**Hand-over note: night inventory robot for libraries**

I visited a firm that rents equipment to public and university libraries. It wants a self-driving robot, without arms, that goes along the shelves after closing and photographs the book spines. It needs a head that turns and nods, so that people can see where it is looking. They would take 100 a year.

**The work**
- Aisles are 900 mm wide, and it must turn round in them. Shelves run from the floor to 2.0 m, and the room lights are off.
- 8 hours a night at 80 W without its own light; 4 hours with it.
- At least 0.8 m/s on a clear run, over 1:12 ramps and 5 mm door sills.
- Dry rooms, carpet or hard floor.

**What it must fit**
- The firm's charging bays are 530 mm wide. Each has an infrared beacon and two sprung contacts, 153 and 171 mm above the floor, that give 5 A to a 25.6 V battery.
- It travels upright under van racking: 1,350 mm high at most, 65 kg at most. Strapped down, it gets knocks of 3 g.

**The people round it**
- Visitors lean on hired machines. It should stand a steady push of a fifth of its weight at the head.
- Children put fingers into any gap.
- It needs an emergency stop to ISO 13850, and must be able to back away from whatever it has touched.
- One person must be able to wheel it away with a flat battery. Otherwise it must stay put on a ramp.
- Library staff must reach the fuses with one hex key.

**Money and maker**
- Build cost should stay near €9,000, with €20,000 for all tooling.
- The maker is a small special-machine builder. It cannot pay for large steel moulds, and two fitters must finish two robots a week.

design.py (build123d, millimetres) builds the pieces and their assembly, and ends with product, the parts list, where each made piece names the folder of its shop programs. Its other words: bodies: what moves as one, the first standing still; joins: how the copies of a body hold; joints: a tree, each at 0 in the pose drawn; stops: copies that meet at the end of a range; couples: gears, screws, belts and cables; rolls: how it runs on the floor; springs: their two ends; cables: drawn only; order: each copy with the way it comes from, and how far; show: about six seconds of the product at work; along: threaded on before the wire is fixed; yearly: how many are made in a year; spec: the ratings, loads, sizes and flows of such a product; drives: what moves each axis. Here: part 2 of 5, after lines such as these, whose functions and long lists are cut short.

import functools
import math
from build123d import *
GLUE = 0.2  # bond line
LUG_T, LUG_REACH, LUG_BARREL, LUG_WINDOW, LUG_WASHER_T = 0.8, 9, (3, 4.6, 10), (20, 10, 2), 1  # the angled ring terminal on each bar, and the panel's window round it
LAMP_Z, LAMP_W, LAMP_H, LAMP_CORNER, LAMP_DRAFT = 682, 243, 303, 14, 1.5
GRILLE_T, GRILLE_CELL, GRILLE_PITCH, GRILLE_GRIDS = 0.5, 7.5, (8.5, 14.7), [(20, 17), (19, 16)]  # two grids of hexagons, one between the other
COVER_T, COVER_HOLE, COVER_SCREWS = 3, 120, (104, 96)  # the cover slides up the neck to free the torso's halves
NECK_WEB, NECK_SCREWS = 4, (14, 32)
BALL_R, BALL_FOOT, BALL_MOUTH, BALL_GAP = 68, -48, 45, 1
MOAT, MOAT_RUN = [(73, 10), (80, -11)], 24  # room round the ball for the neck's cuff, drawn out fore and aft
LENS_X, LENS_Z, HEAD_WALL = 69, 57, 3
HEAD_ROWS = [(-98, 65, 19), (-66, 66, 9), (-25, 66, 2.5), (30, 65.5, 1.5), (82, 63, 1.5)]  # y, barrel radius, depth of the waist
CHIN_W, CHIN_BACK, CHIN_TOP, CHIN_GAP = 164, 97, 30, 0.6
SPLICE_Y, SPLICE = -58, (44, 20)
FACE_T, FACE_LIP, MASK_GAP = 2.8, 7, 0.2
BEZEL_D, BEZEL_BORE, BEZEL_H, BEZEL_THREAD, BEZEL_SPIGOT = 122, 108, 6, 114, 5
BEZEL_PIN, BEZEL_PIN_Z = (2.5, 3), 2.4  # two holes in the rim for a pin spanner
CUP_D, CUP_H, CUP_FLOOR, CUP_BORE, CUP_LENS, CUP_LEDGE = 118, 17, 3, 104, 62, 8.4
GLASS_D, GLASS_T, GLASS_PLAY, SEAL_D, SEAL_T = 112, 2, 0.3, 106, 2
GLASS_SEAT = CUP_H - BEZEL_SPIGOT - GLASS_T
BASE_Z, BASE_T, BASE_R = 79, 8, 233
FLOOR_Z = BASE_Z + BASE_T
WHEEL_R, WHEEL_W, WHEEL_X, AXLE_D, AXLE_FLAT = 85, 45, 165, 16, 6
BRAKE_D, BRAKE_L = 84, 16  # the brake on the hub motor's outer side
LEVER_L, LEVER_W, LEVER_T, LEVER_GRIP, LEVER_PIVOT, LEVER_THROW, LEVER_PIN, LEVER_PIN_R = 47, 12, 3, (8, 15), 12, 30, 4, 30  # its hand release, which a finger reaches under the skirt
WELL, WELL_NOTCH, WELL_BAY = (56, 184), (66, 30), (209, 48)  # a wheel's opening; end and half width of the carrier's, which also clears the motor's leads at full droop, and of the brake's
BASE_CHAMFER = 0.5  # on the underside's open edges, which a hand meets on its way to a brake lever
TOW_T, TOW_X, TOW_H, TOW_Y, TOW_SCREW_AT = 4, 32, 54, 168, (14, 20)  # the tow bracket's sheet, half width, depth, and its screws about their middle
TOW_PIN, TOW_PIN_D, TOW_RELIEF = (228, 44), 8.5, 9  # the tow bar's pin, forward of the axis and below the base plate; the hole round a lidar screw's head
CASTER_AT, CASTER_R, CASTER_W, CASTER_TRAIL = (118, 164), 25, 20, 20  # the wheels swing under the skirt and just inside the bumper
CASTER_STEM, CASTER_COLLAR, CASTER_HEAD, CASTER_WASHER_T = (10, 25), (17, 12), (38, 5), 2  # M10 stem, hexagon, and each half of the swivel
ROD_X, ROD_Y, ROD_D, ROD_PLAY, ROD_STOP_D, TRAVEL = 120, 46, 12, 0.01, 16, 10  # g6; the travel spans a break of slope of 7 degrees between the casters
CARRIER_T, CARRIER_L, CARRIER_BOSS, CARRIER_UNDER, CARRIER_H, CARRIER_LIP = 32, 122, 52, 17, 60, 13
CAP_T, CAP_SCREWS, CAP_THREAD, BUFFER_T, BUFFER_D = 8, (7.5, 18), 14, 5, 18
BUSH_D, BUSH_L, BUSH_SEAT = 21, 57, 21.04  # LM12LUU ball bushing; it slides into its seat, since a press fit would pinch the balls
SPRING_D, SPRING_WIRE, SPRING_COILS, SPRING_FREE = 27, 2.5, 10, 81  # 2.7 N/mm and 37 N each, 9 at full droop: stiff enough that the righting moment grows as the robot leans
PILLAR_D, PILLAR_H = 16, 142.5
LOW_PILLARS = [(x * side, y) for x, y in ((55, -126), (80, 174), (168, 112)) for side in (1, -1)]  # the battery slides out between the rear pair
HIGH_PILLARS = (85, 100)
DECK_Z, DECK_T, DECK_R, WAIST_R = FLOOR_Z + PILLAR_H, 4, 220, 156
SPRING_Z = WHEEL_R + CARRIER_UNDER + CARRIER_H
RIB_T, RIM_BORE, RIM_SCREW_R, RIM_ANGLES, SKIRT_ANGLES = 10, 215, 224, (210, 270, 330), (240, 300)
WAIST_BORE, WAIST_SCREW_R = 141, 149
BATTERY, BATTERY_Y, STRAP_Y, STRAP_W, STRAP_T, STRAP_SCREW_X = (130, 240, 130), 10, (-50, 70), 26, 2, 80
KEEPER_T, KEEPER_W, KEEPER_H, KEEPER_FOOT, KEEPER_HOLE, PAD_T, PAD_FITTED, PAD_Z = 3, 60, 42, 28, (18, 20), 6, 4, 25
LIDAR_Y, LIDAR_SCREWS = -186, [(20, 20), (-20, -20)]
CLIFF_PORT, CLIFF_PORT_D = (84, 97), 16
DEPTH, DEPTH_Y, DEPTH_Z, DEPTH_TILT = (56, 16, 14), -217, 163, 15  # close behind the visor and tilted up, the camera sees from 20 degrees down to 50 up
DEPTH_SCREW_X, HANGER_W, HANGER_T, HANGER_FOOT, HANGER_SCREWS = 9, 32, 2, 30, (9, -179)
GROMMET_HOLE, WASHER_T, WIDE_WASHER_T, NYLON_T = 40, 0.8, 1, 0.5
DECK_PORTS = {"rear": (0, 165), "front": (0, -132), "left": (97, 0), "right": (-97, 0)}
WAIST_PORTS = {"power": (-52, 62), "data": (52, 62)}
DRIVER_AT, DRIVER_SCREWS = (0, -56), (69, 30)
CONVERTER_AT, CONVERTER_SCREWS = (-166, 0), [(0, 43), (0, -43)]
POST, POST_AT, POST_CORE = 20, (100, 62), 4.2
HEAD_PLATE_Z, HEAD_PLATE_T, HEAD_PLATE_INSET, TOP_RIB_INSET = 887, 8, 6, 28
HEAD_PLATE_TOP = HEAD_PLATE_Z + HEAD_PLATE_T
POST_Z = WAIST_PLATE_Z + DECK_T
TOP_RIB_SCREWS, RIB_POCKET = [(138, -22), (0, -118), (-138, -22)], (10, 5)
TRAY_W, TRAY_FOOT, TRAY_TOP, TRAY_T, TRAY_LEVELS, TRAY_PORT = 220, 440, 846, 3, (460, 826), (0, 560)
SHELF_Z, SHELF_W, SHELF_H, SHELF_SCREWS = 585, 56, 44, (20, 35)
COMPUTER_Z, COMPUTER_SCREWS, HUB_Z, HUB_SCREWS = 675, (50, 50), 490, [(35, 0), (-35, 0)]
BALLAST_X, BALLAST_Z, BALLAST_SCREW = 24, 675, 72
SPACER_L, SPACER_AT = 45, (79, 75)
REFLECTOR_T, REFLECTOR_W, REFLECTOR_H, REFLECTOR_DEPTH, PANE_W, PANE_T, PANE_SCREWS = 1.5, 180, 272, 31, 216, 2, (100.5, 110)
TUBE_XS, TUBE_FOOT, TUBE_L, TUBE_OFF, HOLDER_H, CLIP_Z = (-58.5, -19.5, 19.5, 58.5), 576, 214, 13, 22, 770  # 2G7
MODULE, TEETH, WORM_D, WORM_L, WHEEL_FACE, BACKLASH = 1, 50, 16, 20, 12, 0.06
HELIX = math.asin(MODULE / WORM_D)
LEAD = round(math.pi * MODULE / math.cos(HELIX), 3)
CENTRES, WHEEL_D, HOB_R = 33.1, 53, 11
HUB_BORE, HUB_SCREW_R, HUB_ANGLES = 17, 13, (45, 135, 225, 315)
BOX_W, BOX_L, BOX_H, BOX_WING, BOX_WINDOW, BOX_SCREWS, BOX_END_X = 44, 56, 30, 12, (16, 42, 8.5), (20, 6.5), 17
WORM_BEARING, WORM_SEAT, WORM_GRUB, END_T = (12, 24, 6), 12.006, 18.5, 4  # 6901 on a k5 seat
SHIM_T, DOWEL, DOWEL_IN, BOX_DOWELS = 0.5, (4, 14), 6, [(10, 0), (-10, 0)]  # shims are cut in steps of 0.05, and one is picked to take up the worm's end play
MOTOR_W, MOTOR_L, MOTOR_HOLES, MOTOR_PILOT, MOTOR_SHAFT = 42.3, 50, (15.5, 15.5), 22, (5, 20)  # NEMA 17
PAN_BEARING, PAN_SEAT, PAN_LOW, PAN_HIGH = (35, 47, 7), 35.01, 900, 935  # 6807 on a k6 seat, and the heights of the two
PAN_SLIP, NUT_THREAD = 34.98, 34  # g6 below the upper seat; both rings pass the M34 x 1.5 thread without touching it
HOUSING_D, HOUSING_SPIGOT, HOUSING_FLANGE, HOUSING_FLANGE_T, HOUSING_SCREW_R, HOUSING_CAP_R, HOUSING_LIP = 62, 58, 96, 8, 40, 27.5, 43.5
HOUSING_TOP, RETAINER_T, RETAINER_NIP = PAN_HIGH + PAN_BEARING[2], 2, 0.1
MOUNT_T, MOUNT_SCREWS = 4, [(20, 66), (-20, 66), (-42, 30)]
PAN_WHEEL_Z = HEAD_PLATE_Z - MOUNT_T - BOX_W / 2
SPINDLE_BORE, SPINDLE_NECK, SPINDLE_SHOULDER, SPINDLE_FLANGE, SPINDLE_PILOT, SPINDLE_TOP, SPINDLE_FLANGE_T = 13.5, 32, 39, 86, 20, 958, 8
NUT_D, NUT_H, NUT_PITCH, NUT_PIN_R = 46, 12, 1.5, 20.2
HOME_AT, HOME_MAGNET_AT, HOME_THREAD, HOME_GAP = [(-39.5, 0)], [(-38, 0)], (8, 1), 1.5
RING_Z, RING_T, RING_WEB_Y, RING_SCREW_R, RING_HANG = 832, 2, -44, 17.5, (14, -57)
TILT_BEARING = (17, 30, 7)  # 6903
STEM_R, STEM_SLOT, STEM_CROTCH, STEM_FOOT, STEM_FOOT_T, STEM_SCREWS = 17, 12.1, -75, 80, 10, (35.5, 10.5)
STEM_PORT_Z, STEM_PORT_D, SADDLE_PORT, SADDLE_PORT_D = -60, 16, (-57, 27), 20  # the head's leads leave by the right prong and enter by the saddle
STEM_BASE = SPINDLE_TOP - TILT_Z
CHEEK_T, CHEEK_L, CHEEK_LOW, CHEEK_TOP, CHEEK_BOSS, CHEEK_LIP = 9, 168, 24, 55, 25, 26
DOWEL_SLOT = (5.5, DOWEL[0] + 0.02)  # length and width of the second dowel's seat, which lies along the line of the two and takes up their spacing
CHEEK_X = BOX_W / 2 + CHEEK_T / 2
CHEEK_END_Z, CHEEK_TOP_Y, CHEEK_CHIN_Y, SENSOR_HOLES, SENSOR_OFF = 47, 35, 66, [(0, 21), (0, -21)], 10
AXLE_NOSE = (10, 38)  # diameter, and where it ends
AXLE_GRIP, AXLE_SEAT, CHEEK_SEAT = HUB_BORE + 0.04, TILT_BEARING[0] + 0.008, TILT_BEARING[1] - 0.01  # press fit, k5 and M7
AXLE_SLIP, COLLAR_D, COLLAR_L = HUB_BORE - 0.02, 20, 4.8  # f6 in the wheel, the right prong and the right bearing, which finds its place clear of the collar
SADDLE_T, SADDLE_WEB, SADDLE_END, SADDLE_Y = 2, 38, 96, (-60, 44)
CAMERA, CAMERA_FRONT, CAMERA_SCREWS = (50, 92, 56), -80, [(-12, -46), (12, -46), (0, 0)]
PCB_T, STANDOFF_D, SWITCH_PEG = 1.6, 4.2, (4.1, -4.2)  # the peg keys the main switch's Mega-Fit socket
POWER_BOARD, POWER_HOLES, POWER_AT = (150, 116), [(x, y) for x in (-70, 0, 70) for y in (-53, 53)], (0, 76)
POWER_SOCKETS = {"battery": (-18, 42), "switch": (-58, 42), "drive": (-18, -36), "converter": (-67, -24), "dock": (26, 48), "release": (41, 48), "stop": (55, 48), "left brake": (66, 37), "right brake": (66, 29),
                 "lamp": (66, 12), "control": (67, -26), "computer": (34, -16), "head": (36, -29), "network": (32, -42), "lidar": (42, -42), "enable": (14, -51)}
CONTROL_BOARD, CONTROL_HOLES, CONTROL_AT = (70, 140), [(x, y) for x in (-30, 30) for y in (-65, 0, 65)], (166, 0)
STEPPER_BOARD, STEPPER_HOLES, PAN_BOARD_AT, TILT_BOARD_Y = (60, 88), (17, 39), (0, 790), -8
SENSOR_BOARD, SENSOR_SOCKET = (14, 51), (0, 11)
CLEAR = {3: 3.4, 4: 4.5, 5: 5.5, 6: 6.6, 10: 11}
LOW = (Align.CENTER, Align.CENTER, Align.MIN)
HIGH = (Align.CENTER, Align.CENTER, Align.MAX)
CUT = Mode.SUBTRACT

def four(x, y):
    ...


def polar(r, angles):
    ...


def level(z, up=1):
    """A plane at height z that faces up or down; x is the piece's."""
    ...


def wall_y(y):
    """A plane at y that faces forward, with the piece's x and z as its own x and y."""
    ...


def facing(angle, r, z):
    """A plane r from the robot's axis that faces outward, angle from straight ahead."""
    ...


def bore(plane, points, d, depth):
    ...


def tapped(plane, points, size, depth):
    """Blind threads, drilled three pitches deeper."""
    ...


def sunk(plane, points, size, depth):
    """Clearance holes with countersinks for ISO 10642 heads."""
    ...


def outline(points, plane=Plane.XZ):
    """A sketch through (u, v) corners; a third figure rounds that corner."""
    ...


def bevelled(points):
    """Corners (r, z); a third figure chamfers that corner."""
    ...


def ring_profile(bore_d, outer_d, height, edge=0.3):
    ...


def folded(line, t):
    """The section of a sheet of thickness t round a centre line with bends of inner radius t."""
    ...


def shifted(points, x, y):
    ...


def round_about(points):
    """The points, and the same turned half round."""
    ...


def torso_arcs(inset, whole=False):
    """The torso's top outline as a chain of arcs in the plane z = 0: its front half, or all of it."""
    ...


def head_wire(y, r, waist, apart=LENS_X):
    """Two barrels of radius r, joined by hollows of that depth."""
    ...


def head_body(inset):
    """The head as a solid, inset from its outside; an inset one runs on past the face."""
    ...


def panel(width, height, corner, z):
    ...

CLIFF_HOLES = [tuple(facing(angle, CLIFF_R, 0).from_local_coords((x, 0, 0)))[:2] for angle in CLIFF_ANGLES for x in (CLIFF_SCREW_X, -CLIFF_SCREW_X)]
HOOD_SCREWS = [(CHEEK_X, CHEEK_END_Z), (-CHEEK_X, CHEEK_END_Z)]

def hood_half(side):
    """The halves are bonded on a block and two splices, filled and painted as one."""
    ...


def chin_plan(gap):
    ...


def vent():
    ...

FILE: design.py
def make_lower_hood():
    with BuildPart() as hood:
        add(hood_half(-1))
        extrude(level(CHIN_TOP) * chin_plan(CHIN_GAP), amount=-60, mode=CUT)
        extrude(Plane.YZ * vent(), amount=150, both=True, mode=CUT)
        bore(wall_y(CHEEK_L / 2 + 5), HOOD_SCREWS, 8.5, 40)
    return hood.part


def make_hood_block():
    """Bonded across the joint inside the hood's back, screwed to the cheeks"""
    seat = CHEEK_L / 2
    with BuildPart() as block:
        extrude(wall_y(seat) * panel(2 * CHEEK_X + 16, 32, 4, LENS_Z - 3), amount=-40)
        add(head_body(HEAD_WALL + 3), mode=CUT)
        with Locations(wall_y(seat)), Locations(*HOOD_SCREWS):
            Cylinder(6.5, 40, align=HIGH)
        add(head_body(HEAD_WALL + GLUE), mode=Mode.INTERSECT)
        bore(wall_y(seat), HOOD_SCREWS, CLEAR[4], 5)
        bore(wall_y(seat + 5), HOOD_SCREWS, 8.5, 40)
    return block.part


def make_hood_splice():
    """Bonded across the joint inside each side of the hood"""
    with BuildPart() as splice:
        extrude(Plane.YZ.offset(LENS_X) * Pos(SPLICE_Y, 0) * panel(*SPLICE, 3, LENS_Z), amount=LENS_X)
        add(head_body(HEAD_WALL + GLUE), mode=Mode.INTERSECT)
        add(head_body(HEAD_WALL + 3), mode=CUT)
    return splice.part


def chin_body(inset):
    (r0, z0), (r1, z1) = MOAT
    with BuildPart() as body:
        add(head_body(inset))
        for r, z in ((r0 + 0.75 * inset, z0 + inset), (r1 + inset, z1)):
            with BuildSketch(level(z)):
                SlotCenterToCenter(MOAT_RUN, 2 * r, rotation=90)
        loft(ruled=True, mode=CUT)
        with BuildSketch(Plane.XZ):
            Circle(BALL_R - inset)
            with Locations((0, BALL_FOOT - inset)):
                Rectangle(BALL_R + 1, z0 + 1 - BALL_FOOT + 2 * inset, align=(Align.MIN, Align.MIN), mode=Mode.INTERSECT)
        revolve(axis=Axis.Z)
    return body.part


def make_chin():
    """The head's underside, with the ball that sits in the neck."""
    bosses = four(CHEEK_X, CHEEK_CHIN_Y)
    with BuildPart() as chin:
        add(chin_body(0))
        add(chin_body(HEAD_WALL), mode=CUT)
        extrude(level(CHIN_TOP) * chin_plan(0), amount=-100, mode=Mode.INTERSECT)
        bore(level(BALL_FOOT + 5), [(0, 0)], 2 * BALL_MOUTH, 10)
        with Locations((0, BOX_L / 2, CENTRES)):
            Box(MOTOR_W + 1, MOTOR_L + END_T, MOTOR_W + 1, align=(Align.CENTER, Align.MIN, Align.CENTER), mode=CUT)  # room for the motor
        with Locations(level(CHEEK_LOW)), Locations(*bosses):
            Cylinder(5, CHEEK_LOW - MOAT[0][1] - 2, align=HIGH)
        bore(level(CHEEK_LOW), bosses, 5, 10.5)
    return chin.part


def make_mask():
    """The black figure of eight round the two windows."""
    y, r, waist = HEAD_ROWS[0][0] - MASK_GAP, *HEAD_ROWS[0][1:]
    with BuildPart() as mask:
        extrude(Face(head_wire(y, r - 0.3, waist)), amount=FACE_T, dir=(0, -1, 0))
        extrude(Face(head_wire(y, r - HEAD_WALL - 0.4, waist)), amount=FACE_LIP, dir=(0, 1, 0))
        bore(wall_y(y - FACE_T), [(LENS_X, LENS_Z), (-LENS_X, LENS_Z)], CUP_D + 0.3, FACE_T + FACE_LIP)
    return mask.part


CUP_SCREW_R = math.hypot(LENS_X - CHEEK_X, LENS_Z - CHEEK_END_Z)
CUP = bevelled([(CUP_LENS / 2, 0, 0.5), (CUP_D / 2, 0, 0.5), (CUP_D / 2, CUP_H, 0.3), (BEZEL_THREAD / 2, CUP_H), (BEZEL_THREAD / 2, CUP_H - BEZEL_SPIGOT - 1.5),
                (GLASS_D / 2 + 0.2, CUP_H - BEZEL_SPIGOT - 1.5), (GLASS_D / 2 + 0.2, GLASS_SEAT - GLASS_PLAY), (SEAL_D / 2 + SEAL_T, GLASS_SEAT - GLASS_PLAY), (SEAL_D / 2 + SEAL_T, CUP_LEDGE),
                (CUP_BORE / 2, CUP_LEDGE, 0.5), (CUP_BORE / 2, CUP_FLOOR), (CUP_LENS / 2, CUP_FLOOR, 2)])
BEZEL = bevelled([(BEZEL_BORE / 2, -BEZEL_SPIGOT, 0.3), (BEZEL_THREAD / 2, -BEZEL_SPIGOT, 0.6), (BEZEL_THREAD / 2, -1.6), (BEZEL_THREAD / 2 - 0.8, -1.6), (BEZEL_THREAD / 2 - 0.8, 0),
                  (BEZEL_D / 2, 0, 0.3), (BEZEL_D / 2, BEZEL_H, 1.5), (BEZEL_BORE / 2, BEZEL_H, 1.5)])


def make_lens_cup():
    with BuildPart() as cup:
        revolve(outline(CUP), Axis.Z)
        bore(level(CUP_FLOOR), [(CUP_SCREW_R, 0)], CLEAR[4], CUP_FLOOR)
    return cup.part


BEZEL_PINS = [facing(angle, BEZEL_D / 2, BEZEL_PIN_Z) for angle in (0, 180)]


def make_bezel():
    """Its thread and the window's seal are greased."""
    with BuildPart() as bezel:
        revolve(outline(BEZEL), Axis.Z)
        for seat in BEZEL_PINS:
            bore(seat, [(0, 0)], *BEZEL_PIN)
    return bezel.part


KEEPER_Y = BATTERY[1] / 2 + PAD_FITTED
KEEPER_SCREWS = shifted(four(KEEPER_HOLE[0], KEEPER_Y + KEEPER_HOLE[1]), 0, BATTERY_Y)
STRAP_SCREWS = [(x, y) for y in STRAP_Y for x in (STRAP_SCREW_X, -STRAP_SCREW_X)]
BELL_SCREWS, SKIRT_SCREWS = (round_about(polar(RIM_SCREW_R, angles)) for angles in (RIM_ANGLES, SKIRT_ANGLES))
WAIST_SCREWS = round_about(polar(WAIST_SCREW_R, RIM_ANGLES))
DECK_STANDOFFS = shifted(POWER_HOLES, *POWER_AT) + shifted(CONTROL_HOLES, *CONTROL_AT)
HANGER_HOLES = [(x, HANGER_SCREWS[1]) for x in (HANGER_SCREWS[0], -HANGER_SCREWS[0])]
DECK_UNIT_SCREWS = shifted(four(*DRIVER_SCREWS), *DRIVER_AT) + shifted(CONVERTER_SCREWS, *CONVERTER_AT)
TOW_SCREWS = shifted(four(*TOW_SCREW_AT), 0, -TOW_Y)
BASE_THREADS = {6: TOW_SCREWS, 5: STRAP_SCREWS + KEEPER_SCREWS, 4: SKIRT_SCREWS, 3: round_about(CLIFF_HOLES)}
BASE_MOUTH = 5 + 2 * BASE_CHAMFER  # of the M5 threads, which lie open underneath
DECK_THREADS = {4: DECK_UNIT_SCREWS + HANGER_HOLES}


def well_outline(side):
    """The opening for a wheel with its carrier and brake."""
    (inner, half), (outer, bay) = WELL_NOTCH, WELL_BAY
    x0, x1, y = WHEEL_X - WELL[0] / 2, WHEEL_X + WELL[0] / 2, WELL[1] / 2
    rear = [(outer, bay), (x1, bay), (x1, y), (x0, y), (x0, half), (inner, half)]
    well = [*rear, *[(u, -v) for u, v in rear[::-1]]]
    return outline([(u * side, v * side, 4) for u, v in well], Plane.XY)


def make_base_plate():
    top = level(BASE_T)
    with BuildPart() as plate:
        Cylinder(BASE_R, BASE_T, align=LOW)
        for side in (1, -1):
            extrude(well_outline(side), amount=BASE_T, dir=(0, 0, 1), mode=CUT)
        chamfer([edge for well in plate.faces().sort_by(Axis.Z)[0].inner_wires() for edge in well.edges()], BASE_CHAMFER)
        bore(top, four(*CLIFF_PORT), CLIFF_PORT_D, BASE_T)
        bore(top, LOW_PILLARS + four(ROD_X, ROD_Y), CLEAR[6], BASE_T)
        bore(top, four(*CASTER_AT), CLEAR[CASTER_STEM[0]], BASE_T)
        bore(top, BELL_SCREWS, 5, BASE_T)
        bore(top, shifted(LIDAR_SCREWS, 0, LIDAR_Y), CLEAR[3], BASE_T)
        for size, points in BASE_THREADS.items():
            bore(top, points, size, BASE_T)
        with Locations(*BASE_THREADS[5]):
            Cone(BASE_MOUTH / 2, 0, BASE_MOUTH / 2, align=LOW, mode=CUT)
    return plate.part


def make_deck():
    top = level(DECK_T)
    with BuildPart() as plate:
        Cylinder(DECK_R, DECK_T, align=LOW)
        bore(top, LOW_PILLARS + four(ROD_X, ROD_Y) + four(*HIGH_PILLARS), CLEAR[6], DECK_T)
        bore(top, list(DECK_PORTS.values()), GROMMET_HOLE, DECK_T)
        bore(top, DECK_STANDOFFS, STANDOFF_D, DECK_T)
        bore(top, DECK_THREADS[4], 4, DECK_T)
    return plate.part


def make_waist_plate():
    top = level(DECK_T)
    with BuildPart() as plate:
        Cylinder(WAIST_R, DECK_T, align=LOW)
        bore(top, four(*HIGH_PILLARS), CLEAR[6], DECK_T)
        bore(top, four(*POST_AT), CLEAR[5], DECK_T)
        bore(top, WAIST_SCREWS, CLEAR[4], DECK_T)
        bore(top, list(WAIST_PORTS.values()), GROMMET_HOLE, DECK_T)
    return plate.part


END_THREAD, ROD_CENTRE = 14, 7
ROD_STEP = SPRING_Z + TRAVEL + BUFFER_T - FLOOR_Z
PILLAR = bevelled([(0, 0), (PILLAR_D / 2, 0, 0.5), (PILLAR_D / 2, PILLAR_H, 0.5), (0, PILLAR_H)])
ROD = bevelled([(0, 0), ((ROD_D - ROD_PLAY) / 2, 0, 0.8), ((ROD_D - ROD_PLAY) / 2, ROD_STEP), (ROD_STOP_D / 2, ROD_STEP, 0.3), (ROD_STOP_D / 2, PILLAR_H, 0.5), (0, PILLAR_H)])


def make_pillar():
    with BuildPart() as pillar:
        revolve(outline(PILLAR), Axis.Z)
        for end in (level(PILLAR_H), level(0, -1)):
            tapped(end, [(0, 0)], 6, END_THREAD)
    return pillar.part


def make_guide_rod():
    """The step stops the carrier; the thick end guides the spring."""
    with BuildPart() as rod:
        revolve(outline(ROD), Axis.Z)
        Cone(ROD_CENTRE / 2, 0, ROD_CENTRE / 2, align=LOW, mode=CUT)
        for end in (level(PILLAR_H), level(0, -1)):
            tapped(end, [(0, 0)], 6, END_THREAD)
    return rod.part


def make_buffer():
    with BuildPart() as buffer:
        Cylinder(BUFFER_D / 2, BUFFER_T, align=LOW)
        bore(level(BUFFER_T), [(0, 0)], ROD_D - 0.2, BUFFER_T)
    return buffer.part


def make_spring():
    with BuildPart() as spring:
        Cylinder(SPRING_D / 2, DECK_Z - SPRING_Z, align=LOW)
        Cylinder(SPRING_D / 2 - SPRING_WIRE, DECK_Z - SPRING_Z, align=LOW, mode=CUT)
    return spring.part


CARRIER_FOOT = 0.3 - AXLE_FLAT


def carrier_outline():
    ear, boss, top, seat = CARRIER_L / 2, CARRIER_BOSS / 2, CARRIER_UNDER + CARRIER_H, AXLE_D / 2 + 0.02
    half = [(seat, CARRIER_FOOT), (boss, CARRIER_FOOT, 1), (boss, CARRIER_UNDER, 7), (ear, CARRIER_UNDER, 2), (ear, top, 2)]
    solid = outline([*half, *[(-u, *rest) for u, *rest in half[::-1]]], Plane.XY)
    with BuildSketch() as flat:
        add(solid)
        with Locations((0, -10)):
            SlotCenterToCenter(20, 2 * seat, rotation=90, mode=CUT)
    return flat.sketch


def make_wheel_carrier():
    """The hub motor's axle lies along x, in a slot that is open below; each ball bushing stands on a lip."""
    with BuildPart() as carrier:
        extrude(Plane.YZ * carrier_outline(), amount=CARRIER_T / 2, both=True)
        top = level(CARRIER_UNDER + CARRIER_H)
        bore(top, [(0, ROD_Y), (0, -ROD_Y)], BUSH_SEAT, BUSH_L)
        bore(top, [(0, ROD_Y), (0, -ROD_Y)], CARRIER_LIP, CARRIER_H)
        with Locations(top), Locations((0, ROD_Y), (0, -ROD_Y)):
            Cone(BUSH_D / 2 - 1, BUSH_D / 2 + 0.5, 1.5, align=HIGH, mode=CUT)
        tapped(level(CARRIER_FOOT, -1), four(*CAP_SCREWS), 5, CAP_THREAD)
    return carrier.part


def make_axle_cap():
    """Presses on the flat of the axle."""
    with BuildPart() as cap:
        with BuildSketch():
            RectangleRounded(CARRIER_T - 1, CARRIER_BOSS, 3)
        extrude(amount=CAP_T)
        bore(level(CAP_T), four(*CAP_SCREWS), CLEAR[5], CAP_T)
    return cap.part


STRAP_DROP, STRAP_LEG = BATTERY[2] + 1.5, BATTERY[0] / 2 + 2
STRAP = [(u, v + STRAP_T / 2) for u, v in ((-STRAP_SCREW_X - 8, -STRAP_DROP), (-STRAP_LEG, -STRAP_DROP), (-STRAP_LEG, 0), (STRAP_LEG, 0), (STRAP_LEG, -STRAP_DROP), (STRAP_SCREW_X + 8, -STRAP_DROP))]


def make_battery_strap():
    """A hoop through which the battery slides."""
    with BuildPart() as strap:
        extrude(folded(STRAP, STRAP_T), amount=STRAP_W / 2, both=True)
        bore(level(STRAP_T - STRAP_DROP), [(STRAP_SCREW_X, 0), (-STRAP_SCREW_X, 0)], CLEAR[6], STRAP_T)
    return strap.part


KEEPER = [(KEEPER_T / 2, KEEPER_H), (KEEPER_T / 2, KEEPER_T / 2), (KEEPER_FOOT, KEEPER_T / 2)]


def make_battery_keeper():
    """An angle at each end of the battery; its face x = 0 carries the pad."""
    y, x = KEEPER_HOLE
    with BuildPart() as keeper:
        extrude(folded(KEEPER, KEEPER_T), amount=KEEPER_W / 2, both=True)
        bore(level(KEEPER_T), [(x, y), (x, -y)], CLEAR[5], KEEPER_T)
    return keeper.part


def make_battery_pad():
    """Foam, squeezed by a third."""
    with BuildPart() as pad:
        with BuildSketch():
            RectangleRounded(KEEPER_W - 4, 30, 3)
        extrude(amount=PAD_T)
    return pad.part


TOW = [(-TOW_X, TOW_H), (-TOW_X, TOW_T / 2), (TOW_X, TOW_T / 2), (TOW_X, TOW_H)]
TOW_SIDE = [(140, -1), (198, -1), (198, 29, 4), (236, 29, 4), (236, TOW_H, 8), (205, TOW_H, 10), (140, 14)]


def make_tow_bracket():
    """Takes the pin of the loose tow bar, which isn't drawn; its legs reach out under the skirt. Drawn upside down, its web on z = 0 and its front toward y."""
    with BuildPart() as bracket:
        extrude(folded(TOW, TOW_T), amount=250, both=True)
        extrude(outline(TOW_SIDE, Plane.YZ.offset(-TOW_X - TOW_T)), amount=2 * (TOW_X + TOW_T), dir=(1, 0, 0), mode=Mode.INTERSECT)
        bore(level(TOW_T), [(x, -y) for x, y in TOW_SCREWS], CLEAR[6], TOW_T)
        bore(level(TOW_T), [(LIDAR_SCREWS[0][0], -LIDAR_Y - LIDAR_SCREWS[0][1])], TOW_RELIEF, TOW_T)
        bore(Plane.YZ.offset(TOW_X + TOW_T), [TOW_PIN], TOW_PIN_D, 2 * (TOW_X + TOW_T))
    return bracket.part


DEPTH_SEAT = Plane((0, DEPTH_Y, DEPTH_Z), (1, 0, 0), (0, *polar(1, [180 - DEPTH_TILT])[0]))
DEPTH_SCREWS, HANGER_LEAN = [(DEPTH_SCREW_X, 0), (-DEPTH_SCREW_X, 0)], math.tan(math.radians(DEPTH_TILT))
HANGER_SEAT = Plane((0, DEPTH_Y + (DECK_Z - DEPTH_Z) * HANGER_LEAN, DECK_Z), (0, 1, 0), (0, 0, -1))
HANGER = [*((HANGER_T / 2 * math.hypot(1, HANGER_LEAN) - z * HANGER_LEAN, z) for z in (DECK_Z - DEPTH_Z + 7, HANGER_T / 2)), (HANGER_FOOT, HANGER_T / 2)]


def make_camera_hanger():
    """Holds the depth camera under the deck, on a leg that leans forward; drawn upside down, its foot on z = 0."""
    with BuildPart() as hanger:
        extrude(folded(HANGER, HANGER_T), amount=HANGER_W / 2, both=True)
        bore(level(HANGER_T), [(y - HANGER_SEAT.origin.Y, x) for x, y in HANGER_HOLES], CLEAR[4], HANGER_T)
        bore(Plane(HANGER_SEAT.location.inverse() * DEPTH_SEAT.location), DEPTH_SCREWS, CLEAR[3], HANGER_T)
    return hanger.part


def post_section():
    slot = [(3.1, 10), (3.1, 8.2), (5.5, 8.2), (5.5, 6.7), (2.7, 3.9)]
    side = [(10, 9.2), (9.2, 10), *slot, *[(-u, v) for u, v in slot[::-1]]]
    return [p for turn in (1, 1j, -1, -1j) for p in (((complex(u, v) * turn).real, (complex(u, v) * turn).imag) for u, v in side)]


POST_L, POST_THREAD = HEAD_PLATE_Z - POST_Z, 15


def make_post():
    with BuildPart() as post:
        extrude(outline(post_section(), Plane.XY), amount=POST_L, dir=(0, 0, 1))
        bore(level(POST_L), [(0, 0)], POST_CORE, POST_L)
        for end in (level(POST_L), level(0, -1)):
            bore(end, [(0, 0)], 5, POST_THREAD)
    return post.part


TRAY_SCREWS = [(x, z) for z in TRAY_LEVELS for x in (POST_AT[0], -POST_AT[0])]
BALLAST_SCREWS = shifted(four(BALLAST_X, BALLAST_SCREW), 0, BALLAST_Z)
LAMP_SPACERS = shifted(four(*SPACER_AT), 0, LAMP_Z)
PAN_STANDOFFS = shifted(four(*STEPPER_HOLES[::-1]), *PAN_BOARD_AT)
TRAY_THREADS = {3: BALLAST_SCREWS + LAMP_SPACERS}


def make_tray():
    """Upright plate for the computer and the lamp; its y is the height above the floor."""
    top = level(TRAY_T)
    with BuildPart() as tray:
        extrude(panel(TRAY_W, TRAY_TOP - TRAY_FOOT, 6, (TRAY_TOP + TRAY_FOOT) / 2), amount=TRAY_T)
        bore(top, TRAY_SCREWS + shifted(four(*COMPUTER_SCREWS), 0, COMPUTER_Z), CLEAR[4], TRAY_T)
        bore(top, shifted(HUB_SCREWS, 0, HUB_Z), CLEAR[3], TRAY_T)
        bore(top, PAN_STANDOFFS, STANDOFF_D, TRAY_T)
        bore(top, [TRAY_PORT], GROMMET_HOLE, TRAY_T)
        bore(top, TRAY_THREADS[3], 3, TRAY_T)
    return tray.part


SHELF_HALF = POST_AT[0] - POST / 2 - TRAY_T / 2
SHELF = [(-SHELF_HALF, SHELF_H), (-SHELF_HALF, TRAY_T / 2), (SHELF_HALF, TRAY_T / 2), (SHELF_HALF, SHELF_H)]
SHELF_PORTS, SHELF_HOLES = shifted(WAIST_PORTS.values(), 0, -POST_AT[1]), [(0, z) for z in SHELF_SCREWS]


def make_loom_shelf():
    """Ties the rear posts together, and carries the two looms half way up."""
    with BuildPart() as shelf:
        extrude(folded(SHELF, TRAY_T), amount=SHELF_W / 2, both=True)
        bore(level(TRAY_T), SHELF_PORTS, GROMMET_HOLE, TRAY_T)
        bore(Plane.YZ.offset(POST_AT[0]), SHELF_HOLES, CLEAR[4], 2 * POST_AT[0])
    return shelf.part


REFLECTOR = [(u * side, v) for side in (-1, 1) for u, v in ((PANE_W / 2, REFLECTOR_DEPTH - REFLECTOR_T / 2), ((REFLECTOR_W - REFLECTOR_T) / 2, REFLECTOR_DEPTH - REFLECTOR_T / 2), ((REFLECTOR_W - REFLECTOR_T) / 2, REFLECTOR_T / 2))[::-side]]
HOLDER_SCREWS = [(x, z - LAMP_Z) for z in (TUBE_FOOT - HOLDER_H / 2, CLIP_Z) for x in TUBE_XS]


def make_reflector():
    with BuildPart() as reflector:
        extrude(folded(REFLECTOR, REFLECTOR_T), amount=REFLECTOR_H / 2, both=True)
        bore(level(REFLECTOR_T), four(*SPACER_AT) + HOLDER_SCREWS, CLEAR[3], REFLECTOR_T)
        bore(level(REFLECTOR_DEPTH), four(*PANE_SCREWS), STANDOFF_D, REFLECTOR_T)
    return reflector.part


def make_lamp_grille():
    """A honeycomb guard before the tubes; the pane holds it flat."""
    cell, hole = RegularPolygon(GRILLE_CELL / 2, 6, major_radius=False, rotation=30).wire(), Wire.make_circle(CLEAR[3] / 2)
    holes = [place * cell for grid in GRILLE_GRIDS for place in GridLocations(*GRILLE_PITCH, *grid)] + [Pos(*at) * hole for at in four(*PANE_SCREWS)]
    with BuildPart() as grille:
        extrude(Face(Wire.make_rect(PANE_W, REFLECTOR_H), holes), amount=GRILLE_T, dir=(0, 0, 1), clean=False)
    return grille.part


def make_lamp_pane():
    with BuildPart() as pane:
        extrude(panel(PANE_W, REFLECTOR_H, 5, 0), amount=PANE_T)
        bore(level(PANE_T), four(*PANE_SCREWS), 4, PANE_T)
    return pane.part


# Worm drive
HUB_SCREWS_AT = polar(HUB_SCREW_R, HUB_ANGLES)
PITCH_R = MODULE * TEETH / 2 / math.cos(HELIX)
WORM_TIP, WORM_ROOT, WORM_COLLAR = WORM_D / 2 + MODULE, WORM_D / 2 - 1.25 * MODULE, (7.5, 15.5)  # the collar's radius, and where it starts
WORM_GROOVE = round(LEAD / 2 - 2.5 * MODULE * math.tan(math.radians(20)), 2)  # width at the root
WORM_SOCKET = MOTOR_SHAFT[1] - END_T + 1


def worm_half(end):
    return [(WORM_TIP, WORM_L / 2, 0.5), (WORM_ROOT - 0.25, WORM_L / 2), (WORM_ROOT - 0.25, WORM_COLLAR[1]), WORM_COLLAR, (WORM_COLLAR[0], end - WORM_BEARING[2]),
            (WORM_SEAT / 2, end - WORM_BEARING[2]), (WORM_SEAT / 2, end, 0.5), (0, end)]


WORM = bevelled([*[(r, -z, *c) for r, z, *c in worm_half(BOX_L / 2 + SHIM_T)[::-1]], *worm_half(BOX_L / 2)])


def make_worm():
    """Single start, right hand; the motor's shaft goes into the end at +z. The hardened flanks are polished."""
    flank = (WORM_TIP + 0.2 - WORM_ROOT) * math.tan(math.radians(20))
    gap = outline([(WORM_ROOT, -WORM_GROOVE / 2), (WORM_TIP + 0.2, -WORM_GROOVE / 2 - flank), (WORM_TIP + 0.2, WORM_GROOVE / 2 + flank), (WORM_ROOT, WORM_GROOVE / 2)])
    turn = Solid.sweep(gap.face(), Wire([Edge.make_helix(LEAD, LEAD, WORM_D / 2)]), is_frenet=True)
    with BuildPart() as worm:
        revolve(outline(WORM), Axis.Z)
        for k in range(-4, 4):
            add(turn.moved(Location((0, 0, k * LEAD))), mode=CUT)
        bore(level(BOX_L / 2), [(0, 0)], MOTOR_SHAFT[0], WORM_SOCKET)
        bore(Plane.YZ.offset(WORM_COLLAR[0]), [(0, WORM_GRUB)], 3, WORM_COLLAR[0])
    return worm.part


def tooth_gap():
    """The gap on +x between two involute teeth, curved round the worm"""
    base = PITCH_R * math.cos(math.radians(20))
    roll = lambda r: math.sqrt((r / base) ** 2 - 1) - math.acos(base / r)
    half = lambda r: math.pi / 2 / TEETH + BACKLASH / 2 / PITCH_R - roll(PITCH_R) + roll(r)
    upper = [(r * math.cos(half(r)), r * math.sin(half(r))) for r in (PITCH_R - 1.25 * MODULE, PITCH_R, PITCH_R + 1.5 * MODULE)]
    lower = [(x, -y) for x, y in upper]
    with BuildPart() as gap:
        with BuildSketch():
            with BuildLine():
                for flank in (upper, lower):
                    ThreePointArc(*flank)
                for end in (0, -1):
                    Line(upper[end], lower[end])
            make_face()
        revolve(axis=Axis((PITCH_R + HOB_R, 0, 0), (0, 1, 0)))
    return gap.part


def make_worm_wheel():
    """Throated, so that it meets the worm along a line: 180 MPa at the rated torque, 250 at a stall."""
    gap = tooth_gap().rotate(Axis.X, -math.degrees(HELIX))
    with BuildPart() as wheel:
        revolve(outline(ring_profile(HUB_BORE, WHEEL_D, WHEEL_FACE, 0.4)), Axis.Z)
        with Locations((0, 0, WHEEL_FACE / 2)):
            Torus(CENTRES, CENTRES - PITCH_R - MODULE, mode=CUT)
            with PolarLocations(0, TEETH, start_angle=180 / TEETH):
                add(gap, mode=CUT)
        bore(level(WHEEL_FACE), HUB_SCREWS_AT, CLEAR[3], WHEEL_FACE)
    return wheel.part


BOX_END_SCREWS = [(BOX_END_X, 0), (-BOX_END_X, 0)]

def make_worm_box():
    """The worm lies along y; the wheel reaches in from below. The bore between the sealed bearings is packed with stiff gear grease."""
    with BuildPart() as box:
        Box(BOX_W, BOX_L, 2 * BOX_WING)
        Box(2 * BOX_WING, BOX_L, BOX_H)
        bore(wall_y(-BOX_L / 2), [(0, 0)], WORM_BEARING[1], BOX_L)
        with BuildSketch(level(-BOX_H / 2)):
            RectangleRounded(*BOX_WINDOW[:2], 3.5)
        extrude(amount=BOX_WINDOW[2], mode=CUT)
        bore(level(BOX_H / 2), [(0, WORM_GRUB)], 5, BOX_H / 2)
        for side in (1, -1):
            tapped(Plane((side * BOX_W / 2, 0, 0), (0, 1, 0), (side, 0, 0)), four(*BOX_SCREWS), 4, 7.2)
            bore(Plane((side * BOX_W / 2, 0, 0), (0, 1, 0), (side, 0, 0)), BOX_DOWELS, DOWEL[0], DOWEL_IN + 2)
            tapped(Plane((0, side * BOX_L / 2, 0), (1, 0, 0), (0, side, 0)), BOX_END_SCREWS, 3, 8)
    return box.part


def end_plate(hole, t):
    with BuildPart() as plate:
        with BuildSketch():
            RectangleRounded(BOX_W - 1, BOX_H - 1, 6)
        extrude(amount=t)
        bore(level(t), [(0, 0)], hole, t)
        bore(level(t), BOX_END_SCREWS, CLEAR[3], t)
    return plate.part


def make_worm_shim():
    return end_plate(WORM_BEARING[1] + 0.4, SHIM_T)


def make_worm_cap():
    return end_plate(20, END_T)


def make_motor_plate():
    """NEMA 17 face at z = END_T; it also holds the bearing's outer ring."""
    with BuildPart() as plate:
        with BuildSketch():
            RectangleRounded(BOX_W - 1, BOX_W - 2, 3)
        extrude(amount=END_T)
        bore(level(END_T), [(0, 0)], MOTOR_PILOT + 0.3, END_T)
        sunk(level(END_T), BOX_END_SCREWS, 3, END_T)
        bore(level(END_T), four(*MOTOR_HOLES), CLEAR[3], END_T)
    return plate.part


# Pan unit
HOUSING_SCREWS, RETAINER_SCREWS = polar(HOUSING_SCREW_R, HUB_ANGLES), polar(HOUSING_CAP_R, (30, 150, 270))
RING_HANGERS, RING_SCREWS = [(x, RING_HANG[1]) for x in (RING_HANG[0], -RING_HANG[0])], polar(RING_SCREW_R, (30, 150, 270))
HEAD_PLATE_THREADS = {6: HOUSING_SCREWS, 4: round_about(TOP_RIB_SCREWS) + MOUNT_SCREWS + RING_HANGERS, 3: four(*COVER_SCREWS)}
MOUNT_BOX_SCREWS, CHEEK_DOWELS = shifted(four(*BOX_SCREWS), 0, CENTRES), shifted(BOX_DOWELS, 0, CENTRES)


def make_head_plate():
    top = level(HEAD_PLATE_T)
    with BuildPart() as plate:
        extrude(Face(Wire(torso_arcs(HEAD_PLATE_INSET, whole=True))), amount=HEAD_PLATE_T, dir=(0, 0, 1))
        bore(top, [(0, 0)], HOUSING_SPIGOT + 0.4, HEAD_PLATE_T)
        bore(top, four(*POST_AT), CLEAR[5], HEAD_PLATE_T)
        bore(top, HOME_AT, 8.5, HEAD_PLATE_T)
        for size, points in HEAD_PLATE_THREADS.items():
            bore(top, points, size, HEAD_PLATE_T)
    return plate.part


# The turned pieces of the pan unit count their z from the head plate's top.
LOW_SEAT, RIM, FLANGE_TOP = (z - HEAD_PLATE_TOP for z in (PAN_LOW, HOUSING_TOP, SPINDLE_TOP))
HUB_SEAT = PAN_WHEEL_Z + WHEEL_FACE / 2 - HEAD_PLATE_TOP
THREAD_FROM, THREAD_TO = LOW_SEAT - NUT_H - 1, LOW_SEAT - 1.5
HOUSING = bevelled([(NUT_D / 2 + 2, -6, 0.5), (HOUSING_SPIGOT / 2, -6, 0.8), (HOUSING_SPIGOT / 2, 0), (HOUSING_FLANGE / 2, 0, 0.5), (HOUSING_FLANGE / 2, HOUSING_FLANGE_T, 0.5), (HOUSING_D / 2, HOUSING_FLANGE_T),
                    (HOUSING_D / 2, RIM - RETAINER_NIP, 0.5), (PAN_BEARING[1] / 2, RIM - RETAINER_NIP, 0.5), (PAN_BEARING[1] / 2, LOW_SEAT), (HOUSING_LIP / 2, LOW_SEAT), (HOUSING_LIP / 2, LOW_SEAT - 2), (NUT_D / 2 + 2, LOW_SEAT - 2)])
SPINDLE = bevelled([(SPINDLE_BORE / 2, HUB_SEAT - 11, 0.5), (HUB_BORE / 2 - 0.02, HUB_SEAT - 11, 0.6), (HUB_BORE / 2 - 0.02, HUB_SEAT), (SPINDLE_NECK / 2, HUB_SEAT, 0.3), (SPINDLE_NECK / 2, THREAD_FROM - 1),
                    (NUT_THREAD / 2, THREAD_FROM), (NUT_THREAD / 2, THREAD_TO), (SPINDLE_NECK / 2, THREAD_TO), (SPINDLE_NECK / 2, THREAD_TO + 2.5), (PAN_SLIP / 2, THREAD_TO + 2.5, 0.4),
                    (PAN_SLIP / 2, RIM - PAN_BEARING[2] - 1), (PAN_SEAT / 2, RIM - PAN_BEARING[2]), (PAN_SEAT / 2, RIM),
                    (SPINDLE_SHOULDER / 2, RIM), (SPINDLE_SHOULDER / 2, FLANGE_TOP - SPINDLE_FLANGE_T), (SPINDLE_FLANGE / 2, FLANGE_TOP - SPINDLE_FLANGE_T, 0.5), (SPINDLE_FLANGE / 2, FLANGE_TOP, 0.5),
                    (SPINDLE_PILOT / 2 - 0.05, FLANGE_TOP), (SPINDLE_PILOT / 2 - 0.05, FLANGE_TOP + 3, 0.6), (SPINDLE_BORE / 2, FLANGE_TOP + 3, 1)])
NUT = bevelled([(NUT_THREAD / 2, 0), (NUT_D / 2, 0, 0.5), (NUT_D / 2, NUT_H - 3, 0.5), (SPINDLE_SHOULDER / 2, NUT_H - 3), (SPINDLE_SHOULDER / 2, NUT_H, 0.3), (NUT_THREAD / 2, NUT_H)])
SLEEVE_L, INNER_SLEEVE_BORE = PAN_HIGH - PAN_LOW - PAN_BEARING[2], PAN_BEARING[0] + 0.2
SLEEVE, INNER_SLEEVE = ring_profile(HOUSING_LIP, PAN_BEARING[1] - 0.2, SLEEVE_L), ring_profile(INNER_SLEEVE_BORE, SPINDLE_SHOULDER - 0.2, SLEEVE_L, 0.2)
NUT_PINS = polar(NUT_PIN_R, (0, 180))


def make_pan_housing():
    with BuildPart() as housing:
        revolve(outline(HOUSING), Axis.Z)
        bore(level(HOUSING_FLANGE_T), HOUSING_SCREWS, CLEAR[6], HOUSING_FLANGE_T)
        bore(level(HOUSING_FLANGE_T), HOME_AT, HOME_THREAD[0], HOUSING_FLANGE_T)
        tapped(level(RIM - RETAINER_NIP), RETAINER_SCREWS, 3, 8)
    return housing.part


def make_bearing_sleeve():
    """Between the outer rings, so that the retainer clamps both."""
    with BuildPart() as sleeve:
        revolve(outline(SLEEVE), Axis.Z)
    return sleeve.part


def make_inner_sleeve():
    """Between the inner rings, so that the nut clamps solid and not through the balls."""
    with BuildPart() as sleeve:
        revolve(outline(INNER_SLEEVE), Axis.Z)
    return sleeve.part


def make_retainer():
    """Bears on the upper outer ring, which stands a little above the housing."""
    with BuildPart() as ring:
        Cylinder(HOUSING_D / 2 + 1, RETAINER_T, align=LOW)
        bore(level(RETAINER_T), [(0, 0)], HOUSING_LIP, RETAINER_T)
        bore(level(RETAINER_T), RETAINER_SCREWS, CLEAR[3], RETAINER_T)
    return ring.part


def make_spindle():
    top = level(FLANGE_TOP)
    with BuildPart() as spindle:
        revolve(outline(SPINDLE), Axis.Z)
        bore(top, four(*STEM_SCREWS), 4, SPINDLE_FLANGE_T)
        bore(top, four(*NECK_SCREWS), 3, SPINDLE_FLANGE_T)
        bore(top, HOME_MAGNET_AT, 6.1, SPINDLE_FLANGE_T)
        tapped(level(HUB_SEAT, -1), HUB_SCREWS_AT, 3, 9)
    return spindle.part


def make_spindle_nut():
    """M34 x 1.5, with holes for a pin spanner."""
    with BuildPart() as nut:
        revolve(outline(NUT), Axis.Z)
        bore(level(0, -1), NUT_PINS, 3, 4)
        with Locations(level(4)), Locations(*NUT_PINS):
            Cone(1.5, 0, 0.9, align=LOW, mode=CUT)
    return nut.part


def make_worm_mount():
    """Its slots set the backlash."""
    with BuildPart() as mount:
        extrude(outline([(-51, 17, 3), (30, 17, 3), (30, 76, 5), (-30, 76, 5), (-51, 44, 5)], Plane.XY), amount=MOUNT_T, dir=(0, 0, 1))
        bore(level(MOUNT_T), [(0, 0)], NUT_D + 4, MOUNT_T)
        sunk(level(MOUNT_T), MOUNT_BOX_SCREWS, 4, MOUNT_T)
        with BuildSketch(), Locations(*MOUNT_SCREWS):
            SlotCenterToCenter(2, CLEAR[4], rotation=90)
        extrude(amount=MOUNT_T, mode=CUT)
    return mount.part


RING_RISE = HEAD_PLATE_Z - RING_Z
RING_BRACKET = [(RING_HANG[1] - 8, RING_RISE - RING_T / 2), (RING_WEB_Y, RING_RISE - RING_T / 2), (RING_WEB_Y, RING_T / 2), (24, RING_T / 2)]


def make_ring_bracket():
    """Holds the slip ring's stator under the spindle; its x is the robot's y."""
    with BuildPart() as bracket:
        extrude(folded(RING_BRACKET, RING_T), amount=24, both=True)
        bore(level(RING_RISE), [(y, x) for x, y in RING_HANGERS], CLEAR[4], RING_T)
        bore(level(RING_T), [(0, 0)], 16, RING_T)
        bore(level(RING_T), [(y, x) for x, y in RING_SCREWS], STANDOFF_D, RING_T)
    return bracket.part


# Tilt unit
def stem_outline():
    """The fork seen from the front, before its top is rounded."""
    half = [(STEM_FOOT / 2, STEM_BASE), (STEM_FOOT / 2, STEM_BASE + STEM_FOOT_T), (STEM_R, STEM_BASE + STEM_FOOT_T, 7), (STEM_R, STEM_R), (STEM_SLOT / 2, STEM_R), (STEM_SLOT / 2, STEM_CROTCH, 5)]
    return outline([*half, *[(-u, *rest) for u, *rest in half[::-1]]], Plane.XY)


def make_tilt_stem():
    """A fork on the spindle; the axle is pressed into its left prong only, so that four screws can draw the right one onto the fixed worm wheel."""
    with BuildPart() as stem:
        extrude(Plane.XZ * stem_outline(), amount=STEM_R, both=True)
        with BuildSketch(Plane.YZ):
            Rectangle(2 * STEM_R, STEM_R, align=(Align.CENTER, Align.MIN))
            Circle(STEM_R, mode=CUT)
        extrude(amount=STEM_R, both=True, mode=CUT)
        side = Plane.YZ.offset(STEM_R)
        bore(side, [(0, 0)], HUB_BORE, 2 * STEM_R)
        with Locations(side, Plane((-STEM_R, 0, 0), z_dir=(-1, 0, 0))):
            Cone(HUB_BORE / 2 - 1, HUB_BORE / 2 + 0.5, 1.5, align=HIGH, mode=CUT)
        bore(Plane.YZ, [(0, STEM_PORT_Z)], STEM_PORT_D, STEM_R)
        bore(side, HUB_SCREWS_AT, CLEAR[3], STEM_R)
        bore(side, HUB_SCREWS_AT, 3, 2 * STEM_R)
        under = level(STEM_BASE, -1)
        bore(under, four(*STEM_SCREWS), CLEAR[4], STEM_FOOT_T)
        bore(under, [(0, 0)], SPINDLE_PILOT, 4)
        bore(under, [(0, 0)], SPINDLE_BORE, STEM_CROTCH - STEM_BASE + 6)
    return stem.part


AXLE_HALF = BOX_W / 2 + TILT_BEARING[2]
GRIP_FROM = STEM_SLOT / 2 + 1
AXLE = bevelled([(0, -AXLE_HALF), (AXLE_SLIP / 2, -AXLE_HALF, 0.8), (AXLE_SLIP / 2, GRIP_FROM - 1), (AXLE_GRIP / 2, GRIP_FROM), (AXLE_GRIP / 2, STEM_R), (COLLAR_D / 2, STEM_R, 0.2), (COLLAR_D / 2, BOX_W / 2, 0.2),
                 (AXLE_SEAT / 2, BOX_W / 2), (AXLE_SEAT / 2, AXLE_HALF, 0.8), (AXLE_NOSE[0] / 2, AXLE_HALF), (AXLE_NOSE[0] / 2, AXLE_NOSE[1], 0.3), (0, AXLE_NOSE[1])])
COLLAR = ring_profile(HUB_BORE + 0.1, COLLAR_D, COLLAR_L, 0.2)


def make_tilt_axle():
    with BuildPart() as axle:
        revolve(outline(AXLE), Axis.Z)
        bore(level(AXLE_NOSE[1]), [(0, 0)], 6.1, 3)
    return axle.part


def make_axle_collar():
    with BuildPart() as collar:
        revolve(outline(COLLAR), Axis.Z)
    return collar.part


def cheek_outline():
    end = CHEEK_L / 2
    bar = outline([(end, CHEEK_LOW, 1), (end, CHEEK_TOP, 1), (-end, CHEEK_TOP, 1), (-end, CHEEK_LOW, 1), (-CHEEK_BOSS, CHEEK_LOW, 7), (-CHEEK_BOSS, 0), (CHEEK_BOSS, 0), (CHEEK_BOSS, CHEEK_LOW, 7)], Plane.XY)
    with BuildSketch() as flat:
        add(bar)
        Circle(CHEEK_BOSS)
    return flat.sketch


def dowel_slot():
    with BuildSketch() as flat, Locations(CHEEK_DOWELS[1]):
        SlotOverall(*DOWEL_SLOT)
    return flat.sketch


def make_cheek():
    """Side of the head's frame; z = 0 is its inner face, its y is the head's z."""
    middle, end = CHEEK_T / 2, CHEEK_L / 2
    with BuildPart() as cheek:
        extrude(cheek_outline(), amount=CHEEK_T, dir=(0, 0, 1))
        inner = level(0, -1)
        bore(inner, [(0, 0)], CHEEK_SEAT, TILT_BEARING[2])
        with Locations(inner):
            Cone(TILT_BEARING[1] / 2 - 1, TILT_BEARING[1] / 2 + 0.4, 1.4, align=HIGH, mode=CUT)
        bore(inner, [(0, 0)], CHEEK_LIP, CHEEK_T)
        bore(level(CHEEK_T), MOUNT_BOX_SCREWS, CLEAR[4], CHEEK_T)
        bore(level(CHEEK_T), CHEEK_DOWELS[:1], DOWEL[0], CHEEK_T)  # this hole and the slot fix the worm's centre distance
        extrude(dowel_slot(), amount=CHEEK_T, dir=(0, 0, 1), mode=CUT)
        bore(level(CHEEK_T), SENSOR_HOLES, 3, CHEEK_T)
        top = Plane((0, CHEEK_TOP, middle), (1, 0, 0), (0, 1, 0))
        tapped(top, [(CHEEK_TOP_Y, 0), (-CHEEK_TOP_Y, 0)], 4, 9)
        bore(top, [(CHEEK_CHIN_Y, 0), (-CHEEK_CHIN_Y, 0)], CLEAR[4], CHEEK_TOP - CHEEK_LOW)
        for side in (1, -1):
            tapped(Plane((side * end, CHEEK_END_Z, middle), z_dir=(side, 0, 0)), [(0, 0)], 4, 10)
    return cheek.part


SADDLE_DROP = CHEEK_TOP + SADDLE_T - (LENS_Z - CAMERA[2] / 2)
SADDLE = [(u * side, v + SADDLE_T / 2) for side in (-1, 1) for u, v in ((SADDLE_END, -SADDLE_DROP), (SADDLE_WEB, -SADDLE_DROP), (SADDLE_WEB, 0))[::-side]]
SADDLE_CAMERA_SCREWS = [p for x in (LENS_X, -LENS_X) for p in shifted(CAMERA_SCREWS, x, 0)]
TILT_STANDOFFS = shifted(four(*STEPPER_HOLES), 0, TILT_BOARD_Y)


def make_camera_saddle():
    with BuildPart() as saddle:
        extrude(Pos(0, SADDLE_Y[0], 0) * folded(SADDLE, SADDLE_T), amount=SADDLE_Y[1] - SADDLE_Y[0], dir=(0, 1, 0))
        bore(level(SADDLE_T), four(CHEEK_X, CHEEK_TOP_Y), CLEAR[4], SADDLE_T)
        bore(level(SADDLE_T), TILT_STANDOFFS, STANDOFF_D, SADDLE_T)
        bore(level(SADDLE_T - SADDLE_DROP), SADDLE_CAMERA_SCREWS, CLEAR[3], SADDLE_T)
        bore(level(SADDLE_T - SADDLE_DROP), [SADDLE_PORT], SADDLE_PORT_D, SADDLE_T)
    return saddle.part


# Boards
def bare_board(size, holes):
    with BuildPart() as board:
        with BuildSketch():
            RectangleRounded(*size, 2)
        extrude(amount=PCB_T)
        bore(level(PCB_T), holes, 3.2, PCB_T)
    return board.part


def make_power_board():
    with BuildPart() as board:
        add(bare_board(POWER_BOARD, POWER_HOLES))
        bore(level(PCB_T), shifted([SWITCH_PEG], *POWER_SOCKETS["switch"]), 1.8, PCB_T)
    return board.part


def make_control_board():
    return bare_board(CONTROL_BOARD, CONTROL_HOLES)


def make_stepper_board():
    return bare_board(STEPPER_BOARD, four(*STEPPER_HOLES))


def make_sensor_board():
    return bare_board(SENSOR_BOARD, SENSOR_HOLES)


# Standard parts
SOCKET = {3: 2.5, 4: 3, 5: 4, 6: 5}
CAP_HEAD = {3: 5.5, 4: 7, 5: 8.5, 6: 10}


def shank(size, length):
    return [(0, -length), (0.39 * size, -length), (size / 2, 0.12 * size - length)]


def key_socket(z, across, depth):
    with BuildSketch(level(z - depth)) as hexagon:
        RegularPolygon(across / 2, 6, major_radius=False)
    return hexagon.sketch


@functools.cache
def make_cap_screw(size, length):
    """ISO 4762"""
    r = CAP_HEAD[size] / 2
    with BuildPart() as screw:
        revolve(outline([*shank(size, length), (size / 2, 0), (r, 0), (r, 0.9 * size), (0.9 * r, size), (0, size)]), Axis.Z)
        extrude(key_socket(size, SOCKET[size], 0.55 * size), amount=size, mode=CUT)
    return screw.part


@functools.cache
def make_button_screw(size, length):
    """ISO 7380"""
    r, high = 0.95 * size, 0.55 * size
    with BuildPart() as screw:
        with BuildSketch(Plane.XZ):
            with BuildLine():
                Polyline((0.39 * size, high), (0, high), *shank(size, length), (size / 2, 0), (r, 0), (r, 0.08 * size))
                RadiusArc((r, 0.08 * size), (0.39 * size, high), -1.2 * size)
            make_face()
        revolve(axis=Axis.Z)
        extrude(key_socket(high, 0.62 * size, 0.35 * size), amount=size, mode=CUT)
    return screw.part


@functools.cache
def make_sunk_screw(size, length):
    """ISO 10642"""
    with BuildPart() as screw:
        revolve(outline([*shank(size, length), (size / 2, -0.62 * size), (1.12 * size, 0), (0, 0)]), Axis.Z)
        extrude(key_socket(0, 0.62 * size, 0.4 * size), amount=size, mode=CUT)
    return screw.part


@functools.cache
def make_tapping_screw(length):
    """Pan head, 2.9 mm"""
    with BuildPart() as screw:
        revolve(outline([(0, -length), (0.3, -length), (1.45, 2.3 - length), (1.45, 0), (2.75, 0), (2.75, 1.4), (1.8, 2.4), (0, 2.4)]), Axis.Z)
        with Locations((0, 0, 2.4)):
            Box(2.8, 0.7, 2.4, mode=CUT)
            Box(0.7, 2.8, 2.4, mode=CUT)
    return screw.part


def make_set_screw():
    """ISO 4026 M3 x 5"""
    with BuildPart() as screw:
        revolve(outline([*shank(3, 5), (1.5, 0), (0, 0)]), Axis.Z)
        extrude(key_socket(0, 1.5, 1.5), amount=2, mode=CUT)
    return screw.part


@functools.cache
def make_sleeve(bore_d, outer_d, z0, z1):
    """A plain ring: a bearing's ring, an insert, a standoff, a magnet or a pane."""
    with BuildPart() as ring:
        revolve(outline([(bore_d / 2, z0), (outer_d / 2, z0), (outer_d / 2, z1), (bore_d / 2, z1)]), Axis.Z)
    return ring.part


def make_bearing_ring(bearing, outer):
    bore_d, outer_d, width = bearing
    inner_d = bore_d + 0.32 * (outer_d - bore_d)
    return make_sleeve(inner_d + 0.2, outer_d, 0, width) if outer else make_sleeve(bore_d, inner_d, 0, width)


def make_dowel(d, length):
    """ISO 2338"""
    with BuildPart() as dowel:
        Cylinder(d / 2, length, align=LOW)
        chamfer(dowel.edges().filter_by(GeomType.CIRCLE), 0.1 * d)
    return dowel.part


def make_clinch_nut():
    with BuildPart() as nut:
        revolve(outline([(1.5, -0.9), (2.1, -0.9), (2.1, 0), (3.15, 0), (3.15, 1.5), (1.5, 1.5)]), Axis.Z)
    return nut.part


def make_o_ring():
    with BuildPart() as ring:
        Torus((SEAL_D + SEAL_T) / 2, SEAL_T / 2)
    return ring.part


@functools.cache
def make_hex_spacer(length):
    """M3, with a 6 mm stud below z = 0."""
    with BuildPart() as spacer:
        extrude(key_socket(length, 5.5, length), amount=length)
        Cylinder(1.5, 6, align=HIGH)
        bore(level(length), [(0, 0)], 3, 7)
    return spacer.part


def make_slot_nut():
    """For a 6 mm slot; z = 0 is the post's face."""
    half = [(2.9, -0.8), (2.9, -1.8), (5, -1.8), (5, -3.2), (2.9, -5.4)]
    with BuildPart() as nut:
        extrude(outline([*half, *[(-u, v) for u, v in half[::-1]]]), amount=5, both=True)
        bore(level(0), [(0, 0)], 4, 6)
    return nut.part


def make_thin_nut():
    """ISO 4035 M8 x 1"""
    with BuildPart() as nut:
        extrude(key_socket(4, 13, 4), amount=4)
        bore(level(4), [(0, 0)], HOME_THREAD[0], 4)
    return nut.part


def make_nut(size, across, height):
    """ISO 4032"""
    with BuildPart() as nut:
        extrude(key_socket(height, across, height), amount=height)
        bore(level(height), [(0, 0)], size, height)
    return nut.part


def make_lug():
    """Angled ring terminal for M4; its palm lies on z = 0."""
    wire, barrel, high = LUG_BARREL
    with BuildPart() as lug:
        with BuildSketch():
            Circle(4)
            Rectangle(LUG_REACH, barrel - 0.6, align=(Align.MIN, Align.CENTER))
        extrude(amount=LUG_T)
        with Locations((LUG_REACH, 0)):
            Cylinder(barrel / 2, high, align=LOW)
        bore(level(LUG_T), [(0, 0)], 4.3, LUG_T)
        bore(level(high), [(LUG_REACH, 0)], wire, 6)
    return lug.part


@functools.cache
def make_grommet(t, d=GROMMET_HOLE, under=3.5):
    """For a hole d in a plate t; a push-in one has only a bead under the plate."""
    hole = d / 2
    r, lip, bead = hole - 3, hole + 3.5, hole + under
    with BuildPart() as grommet:
        revolve(outline([(r, -2, 1), (bead, -2, 1), (bead, 0), (hole, 0), (hole, t), (lip, t), (lip, t + 2, 1), (r, t + 2, 1)]), Axis.Z)
    return grommet.part


# Bought units
STATOR_R, STATOR_W, STATOR_NECK, AXLE_END, BRAKE_END = 60, 36, 11, 67, WHEEL_W / 2 + BRAKE_L
LEVER_END, LEVER_STOP = BRAKE_END + LEVER_T + 0.2, LEVER_THROW / 2 + math.degrees(math.asin((LEVER_W + LEVER_PIN) / 2 / LEVER_PIN_R))
